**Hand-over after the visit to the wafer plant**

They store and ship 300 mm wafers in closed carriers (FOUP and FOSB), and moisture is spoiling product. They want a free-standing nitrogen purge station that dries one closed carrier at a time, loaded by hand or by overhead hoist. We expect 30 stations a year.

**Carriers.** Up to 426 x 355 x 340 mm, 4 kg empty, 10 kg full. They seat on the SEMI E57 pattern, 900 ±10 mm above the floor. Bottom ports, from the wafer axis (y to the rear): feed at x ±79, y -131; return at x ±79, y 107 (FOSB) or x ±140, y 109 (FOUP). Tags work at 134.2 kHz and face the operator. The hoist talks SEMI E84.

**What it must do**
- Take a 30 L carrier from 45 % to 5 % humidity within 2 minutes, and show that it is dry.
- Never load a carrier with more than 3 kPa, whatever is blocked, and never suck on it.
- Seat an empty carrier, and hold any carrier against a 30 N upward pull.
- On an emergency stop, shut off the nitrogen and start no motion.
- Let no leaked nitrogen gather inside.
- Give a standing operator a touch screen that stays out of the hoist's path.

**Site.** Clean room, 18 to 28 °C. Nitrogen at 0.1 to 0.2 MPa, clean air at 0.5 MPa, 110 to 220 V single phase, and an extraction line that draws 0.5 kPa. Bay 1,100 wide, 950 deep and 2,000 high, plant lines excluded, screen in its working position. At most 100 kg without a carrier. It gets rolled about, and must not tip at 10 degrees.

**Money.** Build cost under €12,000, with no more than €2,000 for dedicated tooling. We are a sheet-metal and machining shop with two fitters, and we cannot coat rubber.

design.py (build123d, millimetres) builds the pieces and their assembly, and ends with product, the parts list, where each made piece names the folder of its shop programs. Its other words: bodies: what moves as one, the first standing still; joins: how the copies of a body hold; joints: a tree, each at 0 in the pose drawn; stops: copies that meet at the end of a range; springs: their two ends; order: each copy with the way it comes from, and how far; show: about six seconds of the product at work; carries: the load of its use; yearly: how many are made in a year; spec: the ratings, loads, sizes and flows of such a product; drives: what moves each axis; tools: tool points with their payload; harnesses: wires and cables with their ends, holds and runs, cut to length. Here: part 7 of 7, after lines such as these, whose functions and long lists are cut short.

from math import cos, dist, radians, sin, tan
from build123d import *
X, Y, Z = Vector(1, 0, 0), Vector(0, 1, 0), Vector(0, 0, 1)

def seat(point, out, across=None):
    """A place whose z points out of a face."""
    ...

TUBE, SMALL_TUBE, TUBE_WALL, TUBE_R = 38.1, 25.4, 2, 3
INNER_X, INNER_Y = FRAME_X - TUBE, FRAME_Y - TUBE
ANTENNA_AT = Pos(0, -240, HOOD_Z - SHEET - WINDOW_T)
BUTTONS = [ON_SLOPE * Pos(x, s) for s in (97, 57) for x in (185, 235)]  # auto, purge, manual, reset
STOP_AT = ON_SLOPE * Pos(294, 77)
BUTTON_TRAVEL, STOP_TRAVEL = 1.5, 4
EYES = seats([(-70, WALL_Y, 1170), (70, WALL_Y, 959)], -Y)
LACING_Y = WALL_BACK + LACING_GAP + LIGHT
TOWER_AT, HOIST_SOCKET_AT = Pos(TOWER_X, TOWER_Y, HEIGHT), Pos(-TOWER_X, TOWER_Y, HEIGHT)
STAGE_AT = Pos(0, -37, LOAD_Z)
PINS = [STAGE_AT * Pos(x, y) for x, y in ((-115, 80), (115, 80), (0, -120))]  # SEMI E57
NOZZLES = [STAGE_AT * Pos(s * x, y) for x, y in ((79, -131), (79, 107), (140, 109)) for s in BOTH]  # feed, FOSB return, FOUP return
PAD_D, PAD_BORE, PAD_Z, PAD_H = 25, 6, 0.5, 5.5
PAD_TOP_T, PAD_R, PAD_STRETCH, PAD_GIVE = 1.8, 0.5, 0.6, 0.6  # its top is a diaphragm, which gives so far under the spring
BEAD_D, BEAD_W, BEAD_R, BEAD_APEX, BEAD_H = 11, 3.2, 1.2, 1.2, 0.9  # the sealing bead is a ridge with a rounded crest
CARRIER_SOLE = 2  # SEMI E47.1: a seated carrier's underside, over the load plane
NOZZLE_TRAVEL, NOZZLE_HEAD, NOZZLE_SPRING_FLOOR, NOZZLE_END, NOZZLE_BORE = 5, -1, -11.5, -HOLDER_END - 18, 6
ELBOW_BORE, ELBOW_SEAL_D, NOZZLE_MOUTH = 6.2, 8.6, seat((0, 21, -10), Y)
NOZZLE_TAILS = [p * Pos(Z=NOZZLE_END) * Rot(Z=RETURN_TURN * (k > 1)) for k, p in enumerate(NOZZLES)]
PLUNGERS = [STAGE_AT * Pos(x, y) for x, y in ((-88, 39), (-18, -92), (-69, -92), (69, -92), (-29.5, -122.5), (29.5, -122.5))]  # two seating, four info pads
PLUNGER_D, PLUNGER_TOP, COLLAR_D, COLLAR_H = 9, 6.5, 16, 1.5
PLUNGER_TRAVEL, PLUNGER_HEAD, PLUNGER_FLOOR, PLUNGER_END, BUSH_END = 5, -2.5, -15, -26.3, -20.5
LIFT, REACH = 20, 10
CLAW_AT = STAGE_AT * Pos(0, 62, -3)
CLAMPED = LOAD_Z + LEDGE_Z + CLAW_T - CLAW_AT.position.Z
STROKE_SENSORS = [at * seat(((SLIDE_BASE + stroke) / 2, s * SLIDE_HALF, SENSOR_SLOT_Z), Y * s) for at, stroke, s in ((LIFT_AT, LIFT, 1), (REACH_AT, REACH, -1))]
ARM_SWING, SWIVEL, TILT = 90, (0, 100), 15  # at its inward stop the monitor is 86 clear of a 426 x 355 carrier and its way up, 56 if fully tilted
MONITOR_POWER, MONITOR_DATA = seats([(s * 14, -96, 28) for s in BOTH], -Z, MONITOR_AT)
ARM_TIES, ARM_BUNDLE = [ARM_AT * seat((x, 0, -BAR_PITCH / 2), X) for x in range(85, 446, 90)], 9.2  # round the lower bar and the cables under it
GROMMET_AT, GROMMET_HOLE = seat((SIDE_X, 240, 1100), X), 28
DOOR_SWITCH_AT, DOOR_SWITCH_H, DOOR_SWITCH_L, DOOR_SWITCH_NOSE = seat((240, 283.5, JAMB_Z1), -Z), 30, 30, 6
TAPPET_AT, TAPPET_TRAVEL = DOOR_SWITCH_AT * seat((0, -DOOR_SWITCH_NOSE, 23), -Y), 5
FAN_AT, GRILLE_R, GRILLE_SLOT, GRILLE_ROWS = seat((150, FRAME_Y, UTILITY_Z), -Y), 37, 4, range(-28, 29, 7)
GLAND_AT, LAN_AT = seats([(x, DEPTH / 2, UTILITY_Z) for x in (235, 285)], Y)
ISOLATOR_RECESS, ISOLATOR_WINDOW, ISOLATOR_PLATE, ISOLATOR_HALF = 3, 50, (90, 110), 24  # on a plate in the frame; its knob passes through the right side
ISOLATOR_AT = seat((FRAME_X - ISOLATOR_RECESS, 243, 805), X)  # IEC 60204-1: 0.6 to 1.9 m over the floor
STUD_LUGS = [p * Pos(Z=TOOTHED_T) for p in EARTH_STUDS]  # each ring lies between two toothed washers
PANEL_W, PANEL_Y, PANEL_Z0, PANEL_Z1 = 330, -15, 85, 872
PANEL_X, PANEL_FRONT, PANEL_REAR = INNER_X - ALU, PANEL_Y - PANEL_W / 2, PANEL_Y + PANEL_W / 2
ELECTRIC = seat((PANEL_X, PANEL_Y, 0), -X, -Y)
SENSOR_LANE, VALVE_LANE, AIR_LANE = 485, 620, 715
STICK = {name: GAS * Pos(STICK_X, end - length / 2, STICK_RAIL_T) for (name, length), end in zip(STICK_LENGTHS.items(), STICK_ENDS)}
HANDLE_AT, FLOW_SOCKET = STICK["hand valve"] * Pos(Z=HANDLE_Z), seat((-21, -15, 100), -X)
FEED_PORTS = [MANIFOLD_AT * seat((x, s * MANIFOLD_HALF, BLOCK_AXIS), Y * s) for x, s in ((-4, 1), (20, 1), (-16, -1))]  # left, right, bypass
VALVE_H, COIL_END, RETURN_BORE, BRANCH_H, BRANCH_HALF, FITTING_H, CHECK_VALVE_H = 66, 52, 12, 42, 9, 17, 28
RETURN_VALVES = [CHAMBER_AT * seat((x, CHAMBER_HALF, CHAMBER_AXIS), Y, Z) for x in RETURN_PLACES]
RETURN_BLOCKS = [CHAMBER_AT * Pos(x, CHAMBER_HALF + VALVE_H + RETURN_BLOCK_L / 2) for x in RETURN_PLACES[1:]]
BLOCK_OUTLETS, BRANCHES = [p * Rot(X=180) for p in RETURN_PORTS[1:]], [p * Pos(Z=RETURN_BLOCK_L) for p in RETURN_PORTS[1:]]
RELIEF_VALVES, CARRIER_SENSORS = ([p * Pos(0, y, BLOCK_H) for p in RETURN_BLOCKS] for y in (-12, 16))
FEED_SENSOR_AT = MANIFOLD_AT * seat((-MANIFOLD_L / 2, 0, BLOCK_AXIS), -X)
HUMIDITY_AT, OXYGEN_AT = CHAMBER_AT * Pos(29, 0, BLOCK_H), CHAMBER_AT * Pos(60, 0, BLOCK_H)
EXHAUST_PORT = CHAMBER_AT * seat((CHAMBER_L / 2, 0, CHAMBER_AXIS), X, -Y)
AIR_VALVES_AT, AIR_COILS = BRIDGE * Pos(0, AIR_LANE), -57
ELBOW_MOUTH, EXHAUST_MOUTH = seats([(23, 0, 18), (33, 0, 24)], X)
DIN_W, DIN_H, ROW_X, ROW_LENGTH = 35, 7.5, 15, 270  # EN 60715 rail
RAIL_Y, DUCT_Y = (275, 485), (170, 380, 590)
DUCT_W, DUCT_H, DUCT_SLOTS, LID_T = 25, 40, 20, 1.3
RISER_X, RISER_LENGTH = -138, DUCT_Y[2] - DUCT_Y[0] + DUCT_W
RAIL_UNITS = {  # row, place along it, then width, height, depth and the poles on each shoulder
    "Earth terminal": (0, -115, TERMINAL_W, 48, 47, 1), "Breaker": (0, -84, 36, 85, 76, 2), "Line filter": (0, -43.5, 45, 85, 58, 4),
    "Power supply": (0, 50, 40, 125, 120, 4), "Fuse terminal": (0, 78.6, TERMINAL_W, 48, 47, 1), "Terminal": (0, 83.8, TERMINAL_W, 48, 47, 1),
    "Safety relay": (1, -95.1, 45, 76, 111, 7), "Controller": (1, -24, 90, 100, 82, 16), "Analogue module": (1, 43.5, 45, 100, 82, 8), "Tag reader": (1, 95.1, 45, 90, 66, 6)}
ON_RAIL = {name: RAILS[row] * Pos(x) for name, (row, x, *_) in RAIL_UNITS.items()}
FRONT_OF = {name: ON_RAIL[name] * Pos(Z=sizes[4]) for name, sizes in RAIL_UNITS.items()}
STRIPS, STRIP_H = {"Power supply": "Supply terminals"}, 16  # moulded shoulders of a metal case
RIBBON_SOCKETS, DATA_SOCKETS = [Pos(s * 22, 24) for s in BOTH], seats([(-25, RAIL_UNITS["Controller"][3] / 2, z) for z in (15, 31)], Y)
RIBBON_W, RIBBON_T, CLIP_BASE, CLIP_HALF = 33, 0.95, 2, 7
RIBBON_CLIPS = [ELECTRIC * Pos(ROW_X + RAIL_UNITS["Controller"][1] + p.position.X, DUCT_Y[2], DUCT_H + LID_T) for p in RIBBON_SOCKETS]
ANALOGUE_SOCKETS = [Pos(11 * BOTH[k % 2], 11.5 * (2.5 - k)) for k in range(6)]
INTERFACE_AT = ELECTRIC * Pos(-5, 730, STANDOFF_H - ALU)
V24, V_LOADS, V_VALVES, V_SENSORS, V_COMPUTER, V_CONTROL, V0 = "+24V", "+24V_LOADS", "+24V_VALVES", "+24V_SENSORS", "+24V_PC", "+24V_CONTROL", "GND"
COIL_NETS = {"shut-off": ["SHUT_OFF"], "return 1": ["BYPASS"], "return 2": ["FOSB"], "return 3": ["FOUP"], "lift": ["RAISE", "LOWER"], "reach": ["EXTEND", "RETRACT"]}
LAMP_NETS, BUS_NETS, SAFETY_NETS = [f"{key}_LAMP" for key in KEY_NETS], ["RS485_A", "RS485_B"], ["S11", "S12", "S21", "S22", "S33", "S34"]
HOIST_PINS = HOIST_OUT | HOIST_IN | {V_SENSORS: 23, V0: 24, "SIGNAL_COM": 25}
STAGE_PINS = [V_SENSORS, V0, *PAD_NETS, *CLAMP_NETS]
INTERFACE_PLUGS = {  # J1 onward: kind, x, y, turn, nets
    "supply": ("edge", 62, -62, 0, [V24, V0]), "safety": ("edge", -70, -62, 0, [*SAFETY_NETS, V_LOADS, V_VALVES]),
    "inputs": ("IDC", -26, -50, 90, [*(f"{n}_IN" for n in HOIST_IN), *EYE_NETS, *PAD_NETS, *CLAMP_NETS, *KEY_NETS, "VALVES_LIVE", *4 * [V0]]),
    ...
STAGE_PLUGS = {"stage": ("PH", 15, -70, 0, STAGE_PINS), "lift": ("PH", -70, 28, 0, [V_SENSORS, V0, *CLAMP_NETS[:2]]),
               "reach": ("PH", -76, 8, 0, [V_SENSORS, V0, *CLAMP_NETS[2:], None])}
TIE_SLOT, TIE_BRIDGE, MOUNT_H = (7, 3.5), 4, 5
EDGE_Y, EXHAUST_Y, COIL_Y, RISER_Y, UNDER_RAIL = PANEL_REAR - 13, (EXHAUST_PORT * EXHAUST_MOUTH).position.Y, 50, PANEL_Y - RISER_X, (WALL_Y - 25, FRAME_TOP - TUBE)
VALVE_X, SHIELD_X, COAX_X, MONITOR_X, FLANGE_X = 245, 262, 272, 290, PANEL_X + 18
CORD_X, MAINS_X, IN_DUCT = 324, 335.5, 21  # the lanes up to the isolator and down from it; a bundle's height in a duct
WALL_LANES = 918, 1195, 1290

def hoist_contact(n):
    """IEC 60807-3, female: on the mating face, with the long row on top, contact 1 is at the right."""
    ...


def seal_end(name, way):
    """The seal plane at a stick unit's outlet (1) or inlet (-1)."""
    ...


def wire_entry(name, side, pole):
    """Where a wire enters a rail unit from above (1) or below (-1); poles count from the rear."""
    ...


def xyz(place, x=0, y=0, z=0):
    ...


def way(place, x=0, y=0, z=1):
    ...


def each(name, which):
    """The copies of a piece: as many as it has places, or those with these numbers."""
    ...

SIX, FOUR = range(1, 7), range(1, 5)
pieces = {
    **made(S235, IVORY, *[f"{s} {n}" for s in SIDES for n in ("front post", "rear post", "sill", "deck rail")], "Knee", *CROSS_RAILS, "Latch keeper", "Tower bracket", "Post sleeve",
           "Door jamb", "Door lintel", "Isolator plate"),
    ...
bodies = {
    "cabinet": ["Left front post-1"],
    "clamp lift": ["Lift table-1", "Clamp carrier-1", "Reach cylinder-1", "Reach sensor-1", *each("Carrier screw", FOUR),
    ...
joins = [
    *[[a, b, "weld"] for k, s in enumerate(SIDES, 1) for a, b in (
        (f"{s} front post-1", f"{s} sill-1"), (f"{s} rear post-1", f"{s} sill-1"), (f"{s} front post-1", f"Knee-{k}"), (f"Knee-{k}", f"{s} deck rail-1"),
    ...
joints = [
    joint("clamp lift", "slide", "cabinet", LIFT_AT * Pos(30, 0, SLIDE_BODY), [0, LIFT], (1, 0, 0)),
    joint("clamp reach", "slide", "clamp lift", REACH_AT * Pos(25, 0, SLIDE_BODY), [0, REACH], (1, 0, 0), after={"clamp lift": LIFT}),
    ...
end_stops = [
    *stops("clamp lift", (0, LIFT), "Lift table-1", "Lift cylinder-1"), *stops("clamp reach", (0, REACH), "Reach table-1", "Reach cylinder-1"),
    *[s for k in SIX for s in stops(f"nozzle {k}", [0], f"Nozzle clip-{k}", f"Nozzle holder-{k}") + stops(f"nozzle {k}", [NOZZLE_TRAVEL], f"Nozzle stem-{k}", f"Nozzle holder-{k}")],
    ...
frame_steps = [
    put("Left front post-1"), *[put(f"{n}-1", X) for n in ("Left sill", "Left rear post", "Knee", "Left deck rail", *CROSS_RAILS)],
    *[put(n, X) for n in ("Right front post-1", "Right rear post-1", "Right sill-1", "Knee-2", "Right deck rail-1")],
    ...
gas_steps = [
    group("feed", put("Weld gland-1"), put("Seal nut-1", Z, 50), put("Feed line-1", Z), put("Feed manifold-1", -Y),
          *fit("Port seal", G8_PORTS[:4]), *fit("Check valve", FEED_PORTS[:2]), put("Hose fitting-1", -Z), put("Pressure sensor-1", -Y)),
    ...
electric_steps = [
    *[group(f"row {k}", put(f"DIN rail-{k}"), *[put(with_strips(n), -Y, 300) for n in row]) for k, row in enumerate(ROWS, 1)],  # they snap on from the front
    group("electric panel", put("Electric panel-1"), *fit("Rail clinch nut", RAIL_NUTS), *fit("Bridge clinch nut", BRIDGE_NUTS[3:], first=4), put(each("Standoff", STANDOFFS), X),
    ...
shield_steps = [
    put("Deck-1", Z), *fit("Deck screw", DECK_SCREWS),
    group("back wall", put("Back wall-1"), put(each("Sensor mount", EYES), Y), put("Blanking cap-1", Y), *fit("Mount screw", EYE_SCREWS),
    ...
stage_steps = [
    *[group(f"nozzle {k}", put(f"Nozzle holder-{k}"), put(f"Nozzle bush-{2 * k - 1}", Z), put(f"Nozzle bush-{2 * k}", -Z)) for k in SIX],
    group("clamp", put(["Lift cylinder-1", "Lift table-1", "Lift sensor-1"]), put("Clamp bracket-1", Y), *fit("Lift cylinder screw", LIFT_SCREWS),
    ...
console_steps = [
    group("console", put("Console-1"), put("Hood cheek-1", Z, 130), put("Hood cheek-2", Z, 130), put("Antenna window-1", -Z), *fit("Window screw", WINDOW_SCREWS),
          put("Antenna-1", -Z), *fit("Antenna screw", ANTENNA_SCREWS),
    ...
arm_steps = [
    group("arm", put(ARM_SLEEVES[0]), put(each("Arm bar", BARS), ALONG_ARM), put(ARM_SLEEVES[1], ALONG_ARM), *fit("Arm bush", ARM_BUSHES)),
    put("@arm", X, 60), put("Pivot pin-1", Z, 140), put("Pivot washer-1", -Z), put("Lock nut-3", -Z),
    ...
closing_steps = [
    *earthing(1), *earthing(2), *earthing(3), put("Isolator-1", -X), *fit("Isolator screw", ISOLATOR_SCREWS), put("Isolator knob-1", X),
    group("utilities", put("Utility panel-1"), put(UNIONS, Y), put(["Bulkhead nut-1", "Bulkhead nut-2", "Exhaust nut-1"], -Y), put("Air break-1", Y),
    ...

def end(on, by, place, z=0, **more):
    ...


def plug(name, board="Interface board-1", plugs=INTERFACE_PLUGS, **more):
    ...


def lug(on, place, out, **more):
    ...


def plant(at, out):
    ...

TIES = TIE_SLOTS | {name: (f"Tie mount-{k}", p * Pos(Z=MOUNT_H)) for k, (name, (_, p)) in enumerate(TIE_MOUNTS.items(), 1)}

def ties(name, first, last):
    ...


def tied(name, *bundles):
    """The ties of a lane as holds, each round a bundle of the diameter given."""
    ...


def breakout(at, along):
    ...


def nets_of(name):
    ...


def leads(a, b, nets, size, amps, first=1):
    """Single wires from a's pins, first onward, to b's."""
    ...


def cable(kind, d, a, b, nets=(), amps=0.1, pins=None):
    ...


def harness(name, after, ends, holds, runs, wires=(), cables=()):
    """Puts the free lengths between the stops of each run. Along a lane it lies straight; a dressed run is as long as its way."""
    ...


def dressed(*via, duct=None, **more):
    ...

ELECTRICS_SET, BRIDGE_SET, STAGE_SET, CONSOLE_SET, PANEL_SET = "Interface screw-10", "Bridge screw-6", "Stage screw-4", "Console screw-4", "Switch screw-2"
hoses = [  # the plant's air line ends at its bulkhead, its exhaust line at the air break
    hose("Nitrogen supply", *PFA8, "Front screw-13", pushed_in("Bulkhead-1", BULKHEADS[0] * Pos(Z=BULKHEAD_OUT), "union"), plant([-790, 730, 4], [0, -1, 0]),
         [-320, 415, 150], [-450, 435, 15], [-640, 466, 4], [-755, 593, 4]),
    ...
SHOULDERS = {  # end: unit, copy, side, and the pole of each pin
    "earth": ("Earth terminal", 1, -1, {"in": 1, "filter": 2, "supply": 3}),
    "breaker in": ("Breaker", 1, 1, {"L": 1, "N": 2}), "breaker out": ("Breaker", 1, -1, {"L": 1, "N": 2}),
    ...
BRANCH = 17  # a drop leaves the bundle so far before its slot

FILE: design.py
def shoulder_end(name, copy, side, poles):
    pins = {pin: ON_RAIL[name] * wire_entry(name, side, pole) for pin, pole in poles.items()}
    middle = ON_RAIL[name] * wire_entry(name, side, (min(poles.values()) + max(poles.values())) / 2)
    return end(f"{STRIPS.get(name, name)}-{copy}", "ferrule", middle, pins={pin: xyz(p) for pin, p in pins.items()})


def panel_ways():
    """The breakouts and runs in the ducts."""
    def at(x, y, z=IN_DUCT):
        return xyz(ELECTRIC, x, y, z)

    drops = [(RAIL_UNITS[name][0] + (side > 0), PANEL_Y - shoulder_end(name, copy, side, poles)["at"][1], -side, key) for key, (name, copy, side, poles) in SHOULDERS.items()]
    drops += [(2, PANEL_Y - (INTERFACE_AT * Pos(INTERFACE_PLUGS[key][1])).position.Y, 1, key) for key in ("supply", "safety")]
    holds = {f"riser {k + 1}": breakout(at(RISER_X, DUCT_Y[k] - BRANCH), Z) for k in (0, 1)}
    runs = [dressed("riser 1", "riser 2", duct="Riser duct-1")]
    for k, y in enumerate(DUCT_Y):
        slots = sorted((ROW_X + DUCT_SLOTS * (round((x - ROW_X) / DUCT_SLOTS - 0.5) + 0.5), out, key) for duct, x, out, key in drops if duct == k)
        before = [f"riser {k + 1}"] if k < 2 else ["riser 2", at(RISER_X, y - 60), at(RISER_X, y - BRANCH)]
        for slot, out, key in slots:
            rise = 10 if key in ("supply in", "supply out") else 0  # the supply's terminals stand high and close
            hold, leave = f"duct {k + 1} slot {slot:g}", [at(slot, y + out * 11, IN_DUCT + rise / 4), at(slot, y + out * 17, IN_DUCT + rise), key]
            cover = {"cover": "twisted"} if key.endswith("bus") else {}
            if key == slots[-1][2] and hold not in holds:
                runs.append(dressed(*before, at(slot - BRANCH, y), *leave, **cover))
                continue
            if hold not in holds:
                holds[hold] = breakout(at(slot - BRANCH, y), -Y)
                runs.append(dressed(*before, hold, duct=None if before[0].startswith("riser") else f"Duct-{k + 1}"))
                before = [hold]
            runs.append(dressed(hold, *leave, **cover))
    return holds, runs


def isolator_end(x, **more):
    """Two terminals in the isolator's underside."""
    return end("Isolator-1", "ferrule", seat((x, ISOLATOR_Y, ISOLATOR_AT.position.Z - ISOLATOR_HALF), -Z), row=[0, 1, 0], pitch=14, **more)


def pair(nets, a, pins_a, b, pins_b, sizes, amps):
    return [[net, f"{a}.{p}", f"{b}.{q}", size, amps] for net, p, q, size in zip(nets, pins_a.split(), pins_b.split(), sizes)]


MAINS, DC, BUS, PE = ("1 mm2 brown", "1 mm2 blue"), ("0.75 mm2 red", "0.75 mm2 black"), ("AWG24 white", "AWG24 violet"), "1.5 mm2 green-yellow"
ISOLATOR_Y, LINE_X, ON_POST = ISOLATOR_AT.position.Y, 300, INNER_Y - MOUNT_H - 4
DUCT_HOLDS, DUCT_RUNS = panel_ways()
panel = harness(
    "Panel", ELECTRICS_SET,
    {**{key: shoulder_end(*row) for key, row in SHOULDERS.items()}, "supply": plug("supply"), "safety": plug("safety"),
     "isolator": isolator_end(MAINS_X, after=PANEL_SET), "stud": lug("Weld stud-2", STUD_LUGS[1], -Z, after=PANEL_SET)},
    DUCT_HOLDS | {name: tie | {"after": PANEL_SET} for name, tie in (tied("isolator", *5 * [8]) | tied("mains", 8)).items()},
    [dressed("isolator", [MAINS_X, ISOLATOR_Y, 710], [MAINS_X, ON_POST, 710], *ties("isolator", 1, 5), [MAINS_X, ON_POST, 140], [PANEL_X - IN_DUCT, ON_POST, 140],
             [PANEL_X - IN_DUCT, ON_POST, 89], "mains 1", [PANEL_X - IN_DUCT, RISER_Y, 89], "riser 1", cover="sleeve"),
     ["stud", "isolator 1"], *DUCT_RUNS],
    [*pair(("L1", "N1"), "isolator", "1 2", "breaker in", "L N", ("1.5 mm2 brown", "1.5 mm2 blue"), 1.5),
     *pair(("L2", "N2"), "breaker out", "L N", "filter in", "L N", MAINS, 1.5), *pair(("L3", "N3"), "filter out", "L N", "supply in", "L N", MAINS, 1.5),
     *[["PE", a, b, PE] for a, b in (("stud.1", "earth.in"), ("earth.filter", "filter out.PE"), ("earth.supply", "supply in.PE"))],
     *pair((V24, V0), "supply out", "P1 M1", "supply", "1 2", DC, 2.7), *pair((V24, V0), "supply out", "P2 M2", "terminals 1", "fuse M1", DC, 1.05),
     *pair((V_CONTROL, V0), "terminals 1", "P2 M2", "controller", "P M", DC, 0.45), *pair((V_CONTROL, V0), "terminals 2", "P1 M1", "analogue", "P M", DC, 0.45),
     *pair((V_CONTROL, V0), "terminals 2", "P2 M2", "reader", "P M", DC, 0.15), *pair((V_CONTROL, V0), "controller", "P M", "relay power", "A1 A2", DC, 0.1),
     *pair(SAFETY_NETS, "relay loops", " ".join(SAFETY_NETS), "safety", "1 2 3 4 5 6", 6 * ["AWG22 yellow"], 0.1),
     *pair((V_LOADS, V_VALVES), "relay power", "13 14", "safety", "7 8", ("0.5 mm2 red", "0.5 mm2 orange"), 0.9),
     *pair(BUS_NETS, "controller bus", "A B", "reader bus", "A B", BUS, 0.05)])  # the pair is twisted also inside the duct

COIL_LEAD, COIL_TEE = VALVE_H / 2 + 9, COIL_END + 20
TEE_X, _, TEE_Z = xyz(RETURN_VALVES[0], COIL_TEE, 0, COIL_LEAD)
COILS = {"shut-off": ("Shut-off valve-1", STICK["shut-off"] * seat((-15, 0, 40), -X)),
         **{f"return {k}": (valve, RETURN_VALVES[k - 1] * seat((COIL_END, 0, COIL_LEAD), X)) for k, valve in enumerate(("Bypass valve-1", *each("Return valve", (1, 2))), 1)},
         **{name: ("Air valves-1", AIR_VALVES_AT * seat((x, AIR_COILS, 28), -Y)) for name, x in (("lift", 8), ("reach", -8))}}
PROBES = {"feed": ("Pressure sensor-1", FEED_SENSOR_AT, 48, {"exit": list(-Z)}),  # height, and the way of an angled plug
          **{f"{kind}_pressure": (f"Carrier sensor-{k}", CARRIER_SENSORS[k - 1], 48, {}) for k, kind in enumerate(("FOSB", "FOUP"), 1)},
          "humidity": ("Humidity sensor-1", HUMIDITY_AT, 65, {"exit": list(-Y)}), "oxygen": ("Oxygen sensor-1", OXYGEN_AT, 75, {"exit": list(-Y)})}
SHIELD_PLUGS = {"eye 2": 1, "eye 1": 1, "tower": 2, "door": 2}  # the tie at which each cable joins the bundle
ON_BRIDGE, ON_WALL, ON_FLANGE = PANEL_FRONT + 3.5, LACING_Y + 4, PANEL_REAR + 3  # where a bundle's middle lies


def over(name, x):
    """A point in front of a plug of the interface board."""
    return [x, *xyz(INTERFACE_AT, *INTERFACE_PLUGS[name][1:3])[1:]]


def before(tie, length, high=4):
    return xyz(TIES[tie][1], -length, 0, high)


def tower_plug(up, mates):
    """One half of the pair at which the tower comes off for shipping."""
    return {"by": "Micro-Fit 2x3", "at": xyz(TOWER_AT, z=-45), "out": [0, 0, up], "row": [1, 0, 0], "mates": mates}


def network_end(k):
    return end("Controller-1", "RJ45", ON_RAIL["Controller"] * DATA_SOCKETS[k], row=[0, 1, 0], keyed="label")


def in_top_duct(k, y=None, z=DUCT_Y[2] + 4):
    """A point of a network cable, which keeps its socket's height over the panel."""
    x, socket_y, _ = network_end(k)["at"]
    return [x, y or socket_y, z]


harnesses = hoses + [
    panel,
    harness("Mains cord", PANEL_SET,
            {"plant": plant([815, -97, 4.3], [-0.75, -0.66, 0]), "strip": {"by": "strip", "at": before("cord 3", -25, 4.25), "along": [0, 0, 1]},
             "isolator": isolator_end(LINE_X), "earth": lug("Weld stud-1", STUD_LUGS[0], -Z)},
            {"gland": {"by": "Cable gland-1", "at": xyz(GLAND_AT, z=9), "along": [0, 1, 0]}} | tied("cord", *3 * [8.5]),
            [["plant", [680, -176, 4.3], [583, -155, 4.3], [494, -66, 4.3], [405, 68, 4.3], [400, 300, 4.3], [385, 440, 4.3], [295, 490, 50], [240, 410, 155], "gland",
              [245, 250, 200], *ties("cord", 1, 3), "strip"],
             dressed("strip", before("cord 3", -45, 4.25), [CORD_X, ISOLATOR_Y, 645], [LINE_X, ISOLATOR_Y, 645], "isolator", cover="sleeve"),
             ["strip", [CORD_X, 215, 650], "earth"]],  # the longest core, so that it is the last to part
            [*pair("LN", "strip", "1 2", "isolator", "1 2", ("1.5 mm2 brown", "1.5 mm2 blue"), 1.5), ["PE", "strip.3", "earth.1", PE]],
            [{"kind": "3x1.5 mains cable", "d": 8.5, "from": "plant", "to": "strip",
              "cores": [["L", "1", "1", "brown", 1.5], ["N", "2", "2", "blue", 1.5], ["PE", "3", "3", "green-yellow"]]}]),
    harness("Door bond", "Cam screw-1", {"post": lug("Weld stud-3", STUD_LUGS[2], X), "door": lug("Earth stud-1", STUD_LUGS[3], -Z)}, {},
            [["post", [-255, 275, 440], [-240, 285, 490], "door"]], [["PE", "post.1", "door.1", "1.5 mm2 flex green-yellow"]]),
    *[harness(f"Controller {name}", "Ribbon clip-2",
              {"board": plug(name, exit=[0, 0, -1], keyed="coding pin"),
               "controller": end("Controller-1", "IDC 26", FRONT_OF["Controller"] * p, row=[0, -1, 0], exit=[0, 0, 1], keyed="coding pin")},
              {"clip": {"by": f"Ribbon clip-{k}", "at": xyz(clip, z=CLIP_BASE + RIBBON_T / 2), "along": [0, 0, -1], "row": [0, -1, 0]}},
              [["board", "clip", "controller"]], cables=[{"kind": "ribbon 26-way", "from": "board", "to": "controller"}])
      for k, name, p, clip in zip((1, 2), ("inputs", "outputs"), RIBBON_SOCKETS, RIBBON_CLIPS)],
    harness("Valves", BRIDGE_SET, {"board": plug("valves"), **{name: end(on, "lead", p) for name, (on, p) in COILS.items()}},
            tied("shut-off", 3.2) | tied("valves", 6, 6, 6, 7.6, 7.6, 7.6) | tied("valves up", 7.6)
            | {f"return tee {k}": breakout(xyz(p, COIL_TEE, -15, COIL_LEAD), -Y) for k, p in enumerate(RETURN_VALVES, 1)},
            [dressed("shut-off", xyz(COILS["shut-off"][1], z=10), before("shut-off 1", 20, 2), "shut-off 1", before("shut-off 1", -20, 2),
                     [TEE_X, COIL_Y, TEE_Z], "return tee 1"),
             dressed(*ties("return tee", 1, 3), [TEE_X, -162, TEE_Z], [TEE_X, -162, 560], [TEE_X, ON_BRIDGE, VALVE_LANE], *ties("valves", 1, 6),
                     [VALVE_X, ON_BRIDGE, VALVE_LANE], "valves up 1", before("valves up 1", -22), over("valves", VALVE_X), "board", cover="braid"),
             *[dressed(f"return {k}", xyz(p, COIL_TEE, 0, COIL_LEAD), f"return tee {k}") for k, p in enumerate(RETURN_VALVES, 1)],
             *[dressed(name, xyz(COILS[name][1], z=15), before("valves 4", 25), "valves 4") for name in ("lift", "reach")]],
            [w for name, coils in COIL_NETS.items() for w in leads("board", name, (V_VALVES, *coils), "AWG22", 0.2, nets_of("valves").index(coils[0]))]),
    harness("Probes", BRIDGE_SET,
            {**{name: end(on, "M8 4", p, high, keyed="label", **angled) for name, (on, p, high, angled) in PROBES.items()},
             "flow": end("Flow controller-1", "D-sub 9", STICK["controller"] * FLOW_SOCKET, row=[0, 0, 1]),
             **{f"{name} input": end("Analogue module-1", "pluggable 3.81 5", FRONT_OF["Analogue module"] * p, row=[0, -1, 0], keyed="coding tabs")
                for name, p in zip([*PROBES, "flow"], ANALOGUE_SOCKETS)}},
            tied("feed probe", 4.2, 4.2) | tied("probes", 6, 12.5, *3 * [14.5]),
            [["feed", *ties("feed probe", 1, 2), "probes 1"], *[[name, "probes 3" if "pressure" in name else "probes 2"] for name in [*PROBES, "flow"][1:]],
             dressed(*ties("probes", 1, 5), cover="spiral"),
             *[dressed("probes 5", before("probes 5", -26, 7.25), xyz(FRONT_OF["Analogue module"] * p, z=52), f"{name} input") for name, p in zip([*PROBES, "flow"], ANALOGUE_SOCKETS)]],
            cables=[*[cable("3x0.14 screened cable", 4.2, f"{name} input", name, [V_CONTROL, V0, name.upper()], 0.1, (1, 3, 4)) for name in PROBES],
                    cable("4x0.14 screened cable", 4.5, "flow input", "flow", [V_CONTROL, V0, "FLOW", "SET_POINT"], 0.2, (7, 4, 2, 3))]),
    *[harness(f"{name.capitalize()} sensor", "Bracket screw-2", {"board": plug(name, "Sensor board-1", STAGE_PLUGS), "sensor": end(f"{name.capitalize()} sensor-1", "lead", p)}, {},
              [["sensor", sag, "board"]], cables=[cable("4x0.08 robot cable", 2.6, "board", "sensor", STAGE_PLUGS[name][4][:4], 0.03)])
      for name, p, sag in (("lift", STROKE_SENSORS[0] * Pos(Z=4), [-60, 35, 797]), ("reach", STROKE_SENSORS[1] * seat((0, -2.5, 2), -Y), [-50, -8, 790]))],
    harness("Stage", STAGE_SET, {"board": plug("stage"), "sensors": plug("stage", "Sensor board-1", STAGE_PLUGS, after="Bracket screw-2")}, tied("stage", 6.5, 6.5, 6.5),
            [dressed("sensors", [15, -107, 815], before("stage 1", 25), *ties("stage", 1, 3), before("stage 3", -20), over("stage", VALVE_X), "board", cover="braid")],
            leads("board", "sensors", STAGE_PINS, "AWG24", 0.1)),
    harness("Console", CONSOLE_SET,
            {"buttons": plug("buttons"), "stop": plug("stop"), "switch": end("Emergency stop body-1", "solder", STOP_AT * Rot(X=180), 42, row=[1, 0, 0], pitch=4),
             **{f"button {k}": end(f"Button body-{k}", "solder", p * Rot(X=180), 32, row=[1, 0, 0], pitch=3) for k, p in enumerate(BUTTONS, 1)}}, tied("console", 8),
            [*[[name, "console 1"] for name in ("switch", *(f"button {k}" for k in FOUR))],
             *[dressed("console 1", before("console 1", -30), over(name, VALVE_X), name, cover="braid") for name in ("buttons", "stop")]],
            [*[w for k in FOUR for w in leads("buttons", f"button {k}", nets_of("buttons")[3 * k - 3:3 * k if k < 4 else None], "AWG24", 0.03, 3 * k - 2)],
             *leads("stop", "switch", nets_of("stop"), "AWG22", 0.1)]),
    harness("Antenna", CONSOLE_SET,
            {"antenna": end("Antenna-1", "lead", ANTENNA_AT * seat((43, 0, -7), X)), "reader": end("Tag reader-1", "SMA", FRONT_OF["Tag reader"], 8, exit=[0, 0, 1])},
            tied("antenna", 2.8, 2.8) | tied("coax", 2.8, 2.8, 2.8), [["antenna", [75, -228, 850], *ties("antenna", 1, 2), *ties("coax", 1, 3), "reader"]],
            cables=[cable("coax RG174", 2.8, "antenna", "reader")]),
    harness("Tower", "Signal screw-3", {"lamps": end("Signal base-1", "lead", TOWER_AT * Rot(X=180), 5), "plug": tower_plug(1, "Shield.lamps")}, {},
            [dressed("lamps", "plug")], leads("plug", "lamps", nets_of("tower"), "AWG22", 0.17)),
    harness("Shield", PANEL_SET,
            {**{name: plug(name) for name in ("hoist", *SHIELD_PLUGS)}, "switch": end("Door switch-1", "lead", DOOR_SWITCH_AT * seat((0, 15, DOOR_SWITCH_H), Z)),
             "lamps": tower_plug(-1, "Tower.plug"),
             "socket": end("Hoist socket-1", "solder", HOIST_SOCKET_AT * Rot(X=180), 16, pins={str(n): xyz(HOIST_SOCKET_AT * hoist_contact(n), z=-16) for n in HOIST_PINS.values()}),
             **{f"sensor {k}": end(f"Presence sensor-{k}", "lead", p * Rot(X=180), 38) for k, p in enumerate(EYES, 1)}},
            tied("plugs", 10, 12.6) | tied("shield", 12.6) | tied("wall", 11.6, 11.4, 11.4, 11.3)
            | tied("low", 3.5, 3.5) | tied("middle", *3 * [3.5]) | tied("high", *5 * [6.3]),
            [*[dressed(name, over(name, SHIELD_X), before(f"plugs {k}", 20, 6), f"plugs {k}") for name, k in SHIELD_PLUGS.items()],
             ["hoist", *ties("plugs", 1, 2), "shield 1", [SHIELD_X, 217, 836], *ties("wall", 1, 4), "lamps"], ["switch", "shield 1"],
             *[dressed(f"wall {k}", [SHIELD_X, ON_WALL, z], *ties(name, 1, last))
               for k, z, name, last in zip((1, 3), WALL_LANES, ("low", "middle"), (2, 3))],
             ["wall 4", *ties("high", 1, 5), "socket"],
             *[dressed(tie, before(tie, -20, 2), xyz(p, 25, 0, -56), xyz(p, z=-56), f"sensor {k}") for k, p, tie in zip((1, 2), EYES, ("middle 3", "low 2"))]],
            cables=[cable("4x0.25 cable", 4.3, "door", "switch", nets_of("door")), cable("6x0.25 cable", 5, "tower", "lamps", nets_of("tower"), 0.17),
                    cable("14x0.14 cable", 6.3, "hoist", "socket", nets_of("hoist"), 0.1, list(HOIST_PINS.values())),
                    *[cable("3x0.14 cable", 3.5, f"eye {k}", f"sensor {k}", nets_of(f"eye {k}"), 0.02) for k in (1, 2)]]),
    harness("Monitor", "Arm tie-5",
            {"power": end("Touch computer-1", "M8 4", MONITOR_POWER), "network": end("Touch computer-1", "RJ45", MONITOR_DATA),
             "board": plug("computer", exit=[0, 1, 0]), "controller": network_end(0)},
            {f"arm {k}": {"by": f"Arm tie-{k}", "at": xyz(p, y=-(SMALL_TUBE + ARM_BUNDLE) / 2), "along": way(p)} for k, p in enumerate(ARM_TIES, 1)}
            | tied("monitor", 9.3, 9.3) | tied("computer", 9.3) | tied("data", 4.5, 4.5),
            [["power", "arm 5"], ["network", "arm 5"],
             [*ties("arm", 5, 1), [420, 265, 1140], xyz(GROMMET_AT, z=20), xyz(GROMMET_AT, z=-15), [298, 230, 1075], *ties("monitor", 2, 1), [MONITOR_X, 216, 838], "computer 1"],
             ["computer 1", "board"], ["computer 1", *ties("data", 1, 2)],
             dressed("data 2", before("data 2", -8, 2.25), in_top_duct(0, RISER_Y), in_top_duct(0), "controller", duct="Duct-3")],
            cables=[cable("2x0.5 cable", 4.8, "board", "power", nets_of("computer"), 1.3, (1, 3)), cable("black Cat6", 4.5, "controller", "network")]),
    harness("Utilities", PANEL_SET,
            {"board": plug("fan"), "motor": end("Fan frame-1", "lead", FAN_AT * seat((40, -25, 20), X)),
             "controller": network_end(1), "network": end("Network socket-1", "RJ45", LAN_AT * Rot(X=180), 30)},
            tied("fan lead", 2.8) | tied("fan", 2.8) | tied("flange", 7.3, 7.3, 7.3, 7.3, 2.8) | {"riser": breakout(in_top_duct(1, RISER_Y + DUCT_W / 2, 580), Y)},
            [["motor", "fan lead 1", "fan 1", *ties("flange", 1, 5)], dressed("flange 5", before("flange 5", -20, 2), [280, ON_FLANGE, 685], over("fan", 280), "board"), ["network", "flange 1"],
             {"via": ["flange 4", [305, 178, 565], "riser"], "cover": "spiral"}, dressed("riser", in_top_duct(1, RISER_Y, 580), in_top_duct(1), "controller", duct="Duct-3")],
            leads("board", "motor", nets_of("fan"), "AWG24", 0.1), [cable("black Cat6", 4.5, "controller", "network")]),
]

LOADED = {**{f"nozzle {k}": PAD_Z + PAD_H + BEAD_H - PAD_GIVE - CARRIER_SOLE for k in SIX}, **{f"plunger {k}": PLUNGER_TOP - CARRIER_SOLE for k in SIX}}

product = {
    "name": "FOUP and FOSB nitrogen purge station",
    "yearly": 30,

    "pieces": pieces, "bodies": bodies, "joins": joins, "joints": joints, "stops": end_stops, "harnesses": harnesses,
    "springs": [{"copy": f"{name.capitalize()} spring-{k}", "from": ["cabinet", xyz(p, z=low)], "to": [f"{name} {k}", xyz(p, z=high)]}
                for name, places, low, high in (("nozzle", NOZZLES, NOZZLE_SPRING_FLOOR, NOZZLE_HEAD), ("plunger", PLUNGERS, PLUNGER_FLOOR, PLUNGER_HEAD))
                for k, p in enumerate(places, 1)],
    # Twin 8 bores with 4 rods at 0.5 MPa pull with 38 N and push with 50 N.
    "drives": [{"joint": "clamp lift", "by": ["Lift cylinder-1", "Lift table-1"], "rated": 38, "peak": 50, "speed": 100, "brake": False},
               {"joint": "clamp reach", "by": ["Reach cylinder-1", "Reach table-1"], "rated": 38, "peak": 50, "speed": 100, "brake": False},
               {"joint": "fan", "by": ["Fan frame-1", "Fan rotor-1"], "rated": 0.003, "peak": 0.006, "speed": 18000, "brake": False}],
    "tools": [{"on": "Stage plate-1", "at": xyz(STAGE_AT), "payload_kg": 10}, {"on": "Claw-1", "at": xyz(CLAW_AT, y=-28), "payload_kg": 0}],
    "carries": [{"on": each("Locating pin", PINS), "newtons": 100}],
    "order": frame_steps + gas_steps + electric_steps + shield_steps + stage_steps + console_steps + arm_steps + closing_steps,
    "show": [{"move": {"arm swing": 50, "monitor swivel": SWIVEL[0], "monitor tilt": -8}, "seconds": 1},
             {"move": LOADED, "seconds": 0.5},
             {"move": {"clamp lift": LIFT}, "seconds": 0.5}, {"move": {"clamp reach": REACH}, "seconds": 0.4},
             {"move": {"clamp lift": CLAMPED, "button 2": BUTTON_TRAVEL}, "seconds": 0.3},
             {"move": {"button 2": 0, "fan": 1440}, "light": True, "seconds": 1},
             {"move": {"clamp lift": LIFT}, "seconds": 0.2}, {"move": {"clamp reach": 0}, "seconds": 0.4},
             {"move": {"clamp lift": 0, "latch": 90, **dict.fromkeys(LOADED, 0)}, "seconds": 0.5},
             {"move": {"door": 110, "arm swing": 0, "monitor swivel": 0, "monitor tilt": 0}, "seconds": 1.2},
             {"move": {"door switch": TAPPET_TRAVEL}, "seconds": 0.2}],
    "spec": {
        "grams": 95000,
        "wafer": 300, "bar": 2, "volts": 220, "watts": 150, "range_c": [18, 28], "meets": ["N2"],
        "wetted": ["Feed line-1", "Feed manifold-1", "Sensor chamber-1", *each("Return block", RETURN_BLOCKS), *each("Nozzle stem", SIX), *each("Nozzle pad", SIX)],
        "mates": [["Stage plate-1", "load port", xyz(STAGE_AT), [0, 0, 1]], ["Monitor plate-1", "VESA 100"]],
        "flows": [{"of": "nitrogen", "bar": 2, "in": xyz(STICK["hand valve"] * seal_end("hand valve", -1), z=-3), "out": xyz(FEED_PORTS[0], z=CHECK_VALVE_H - 3), "bore": 4,
                   "open": {"hand valve": 0}, "shut": {"hand valve": 90}},
                  {"of": "nitrogen", "bar": 0.1, "in": xyz(NOZZLE_TAILS[0] * NOZZLE_MOUTH, z=-3), "out": xyz(NOZZLES[0], z=PAD_Z + PAD_H - 1), "bore": 4},
                  {"of": "nitrogen", "bar": 0.02, "in": xyz(BRANCHES[1], BRANCH_HALF, 0, BRANCH_H - 3), "out": xyz(EXHAUST_PORT * EXHAUST_MOUTH, z=-3), "bore": 6}],
        "loads": [{"in": copy, "bar": 2} for copy in ("Feed line-1", "Feed manifold-1")],
        "work": [{"drive": "clamp lift", "by": "fluid", "out": "clamp lift", "travel": LIFT, "newtons": 30, "rated": 38}],
    },
}
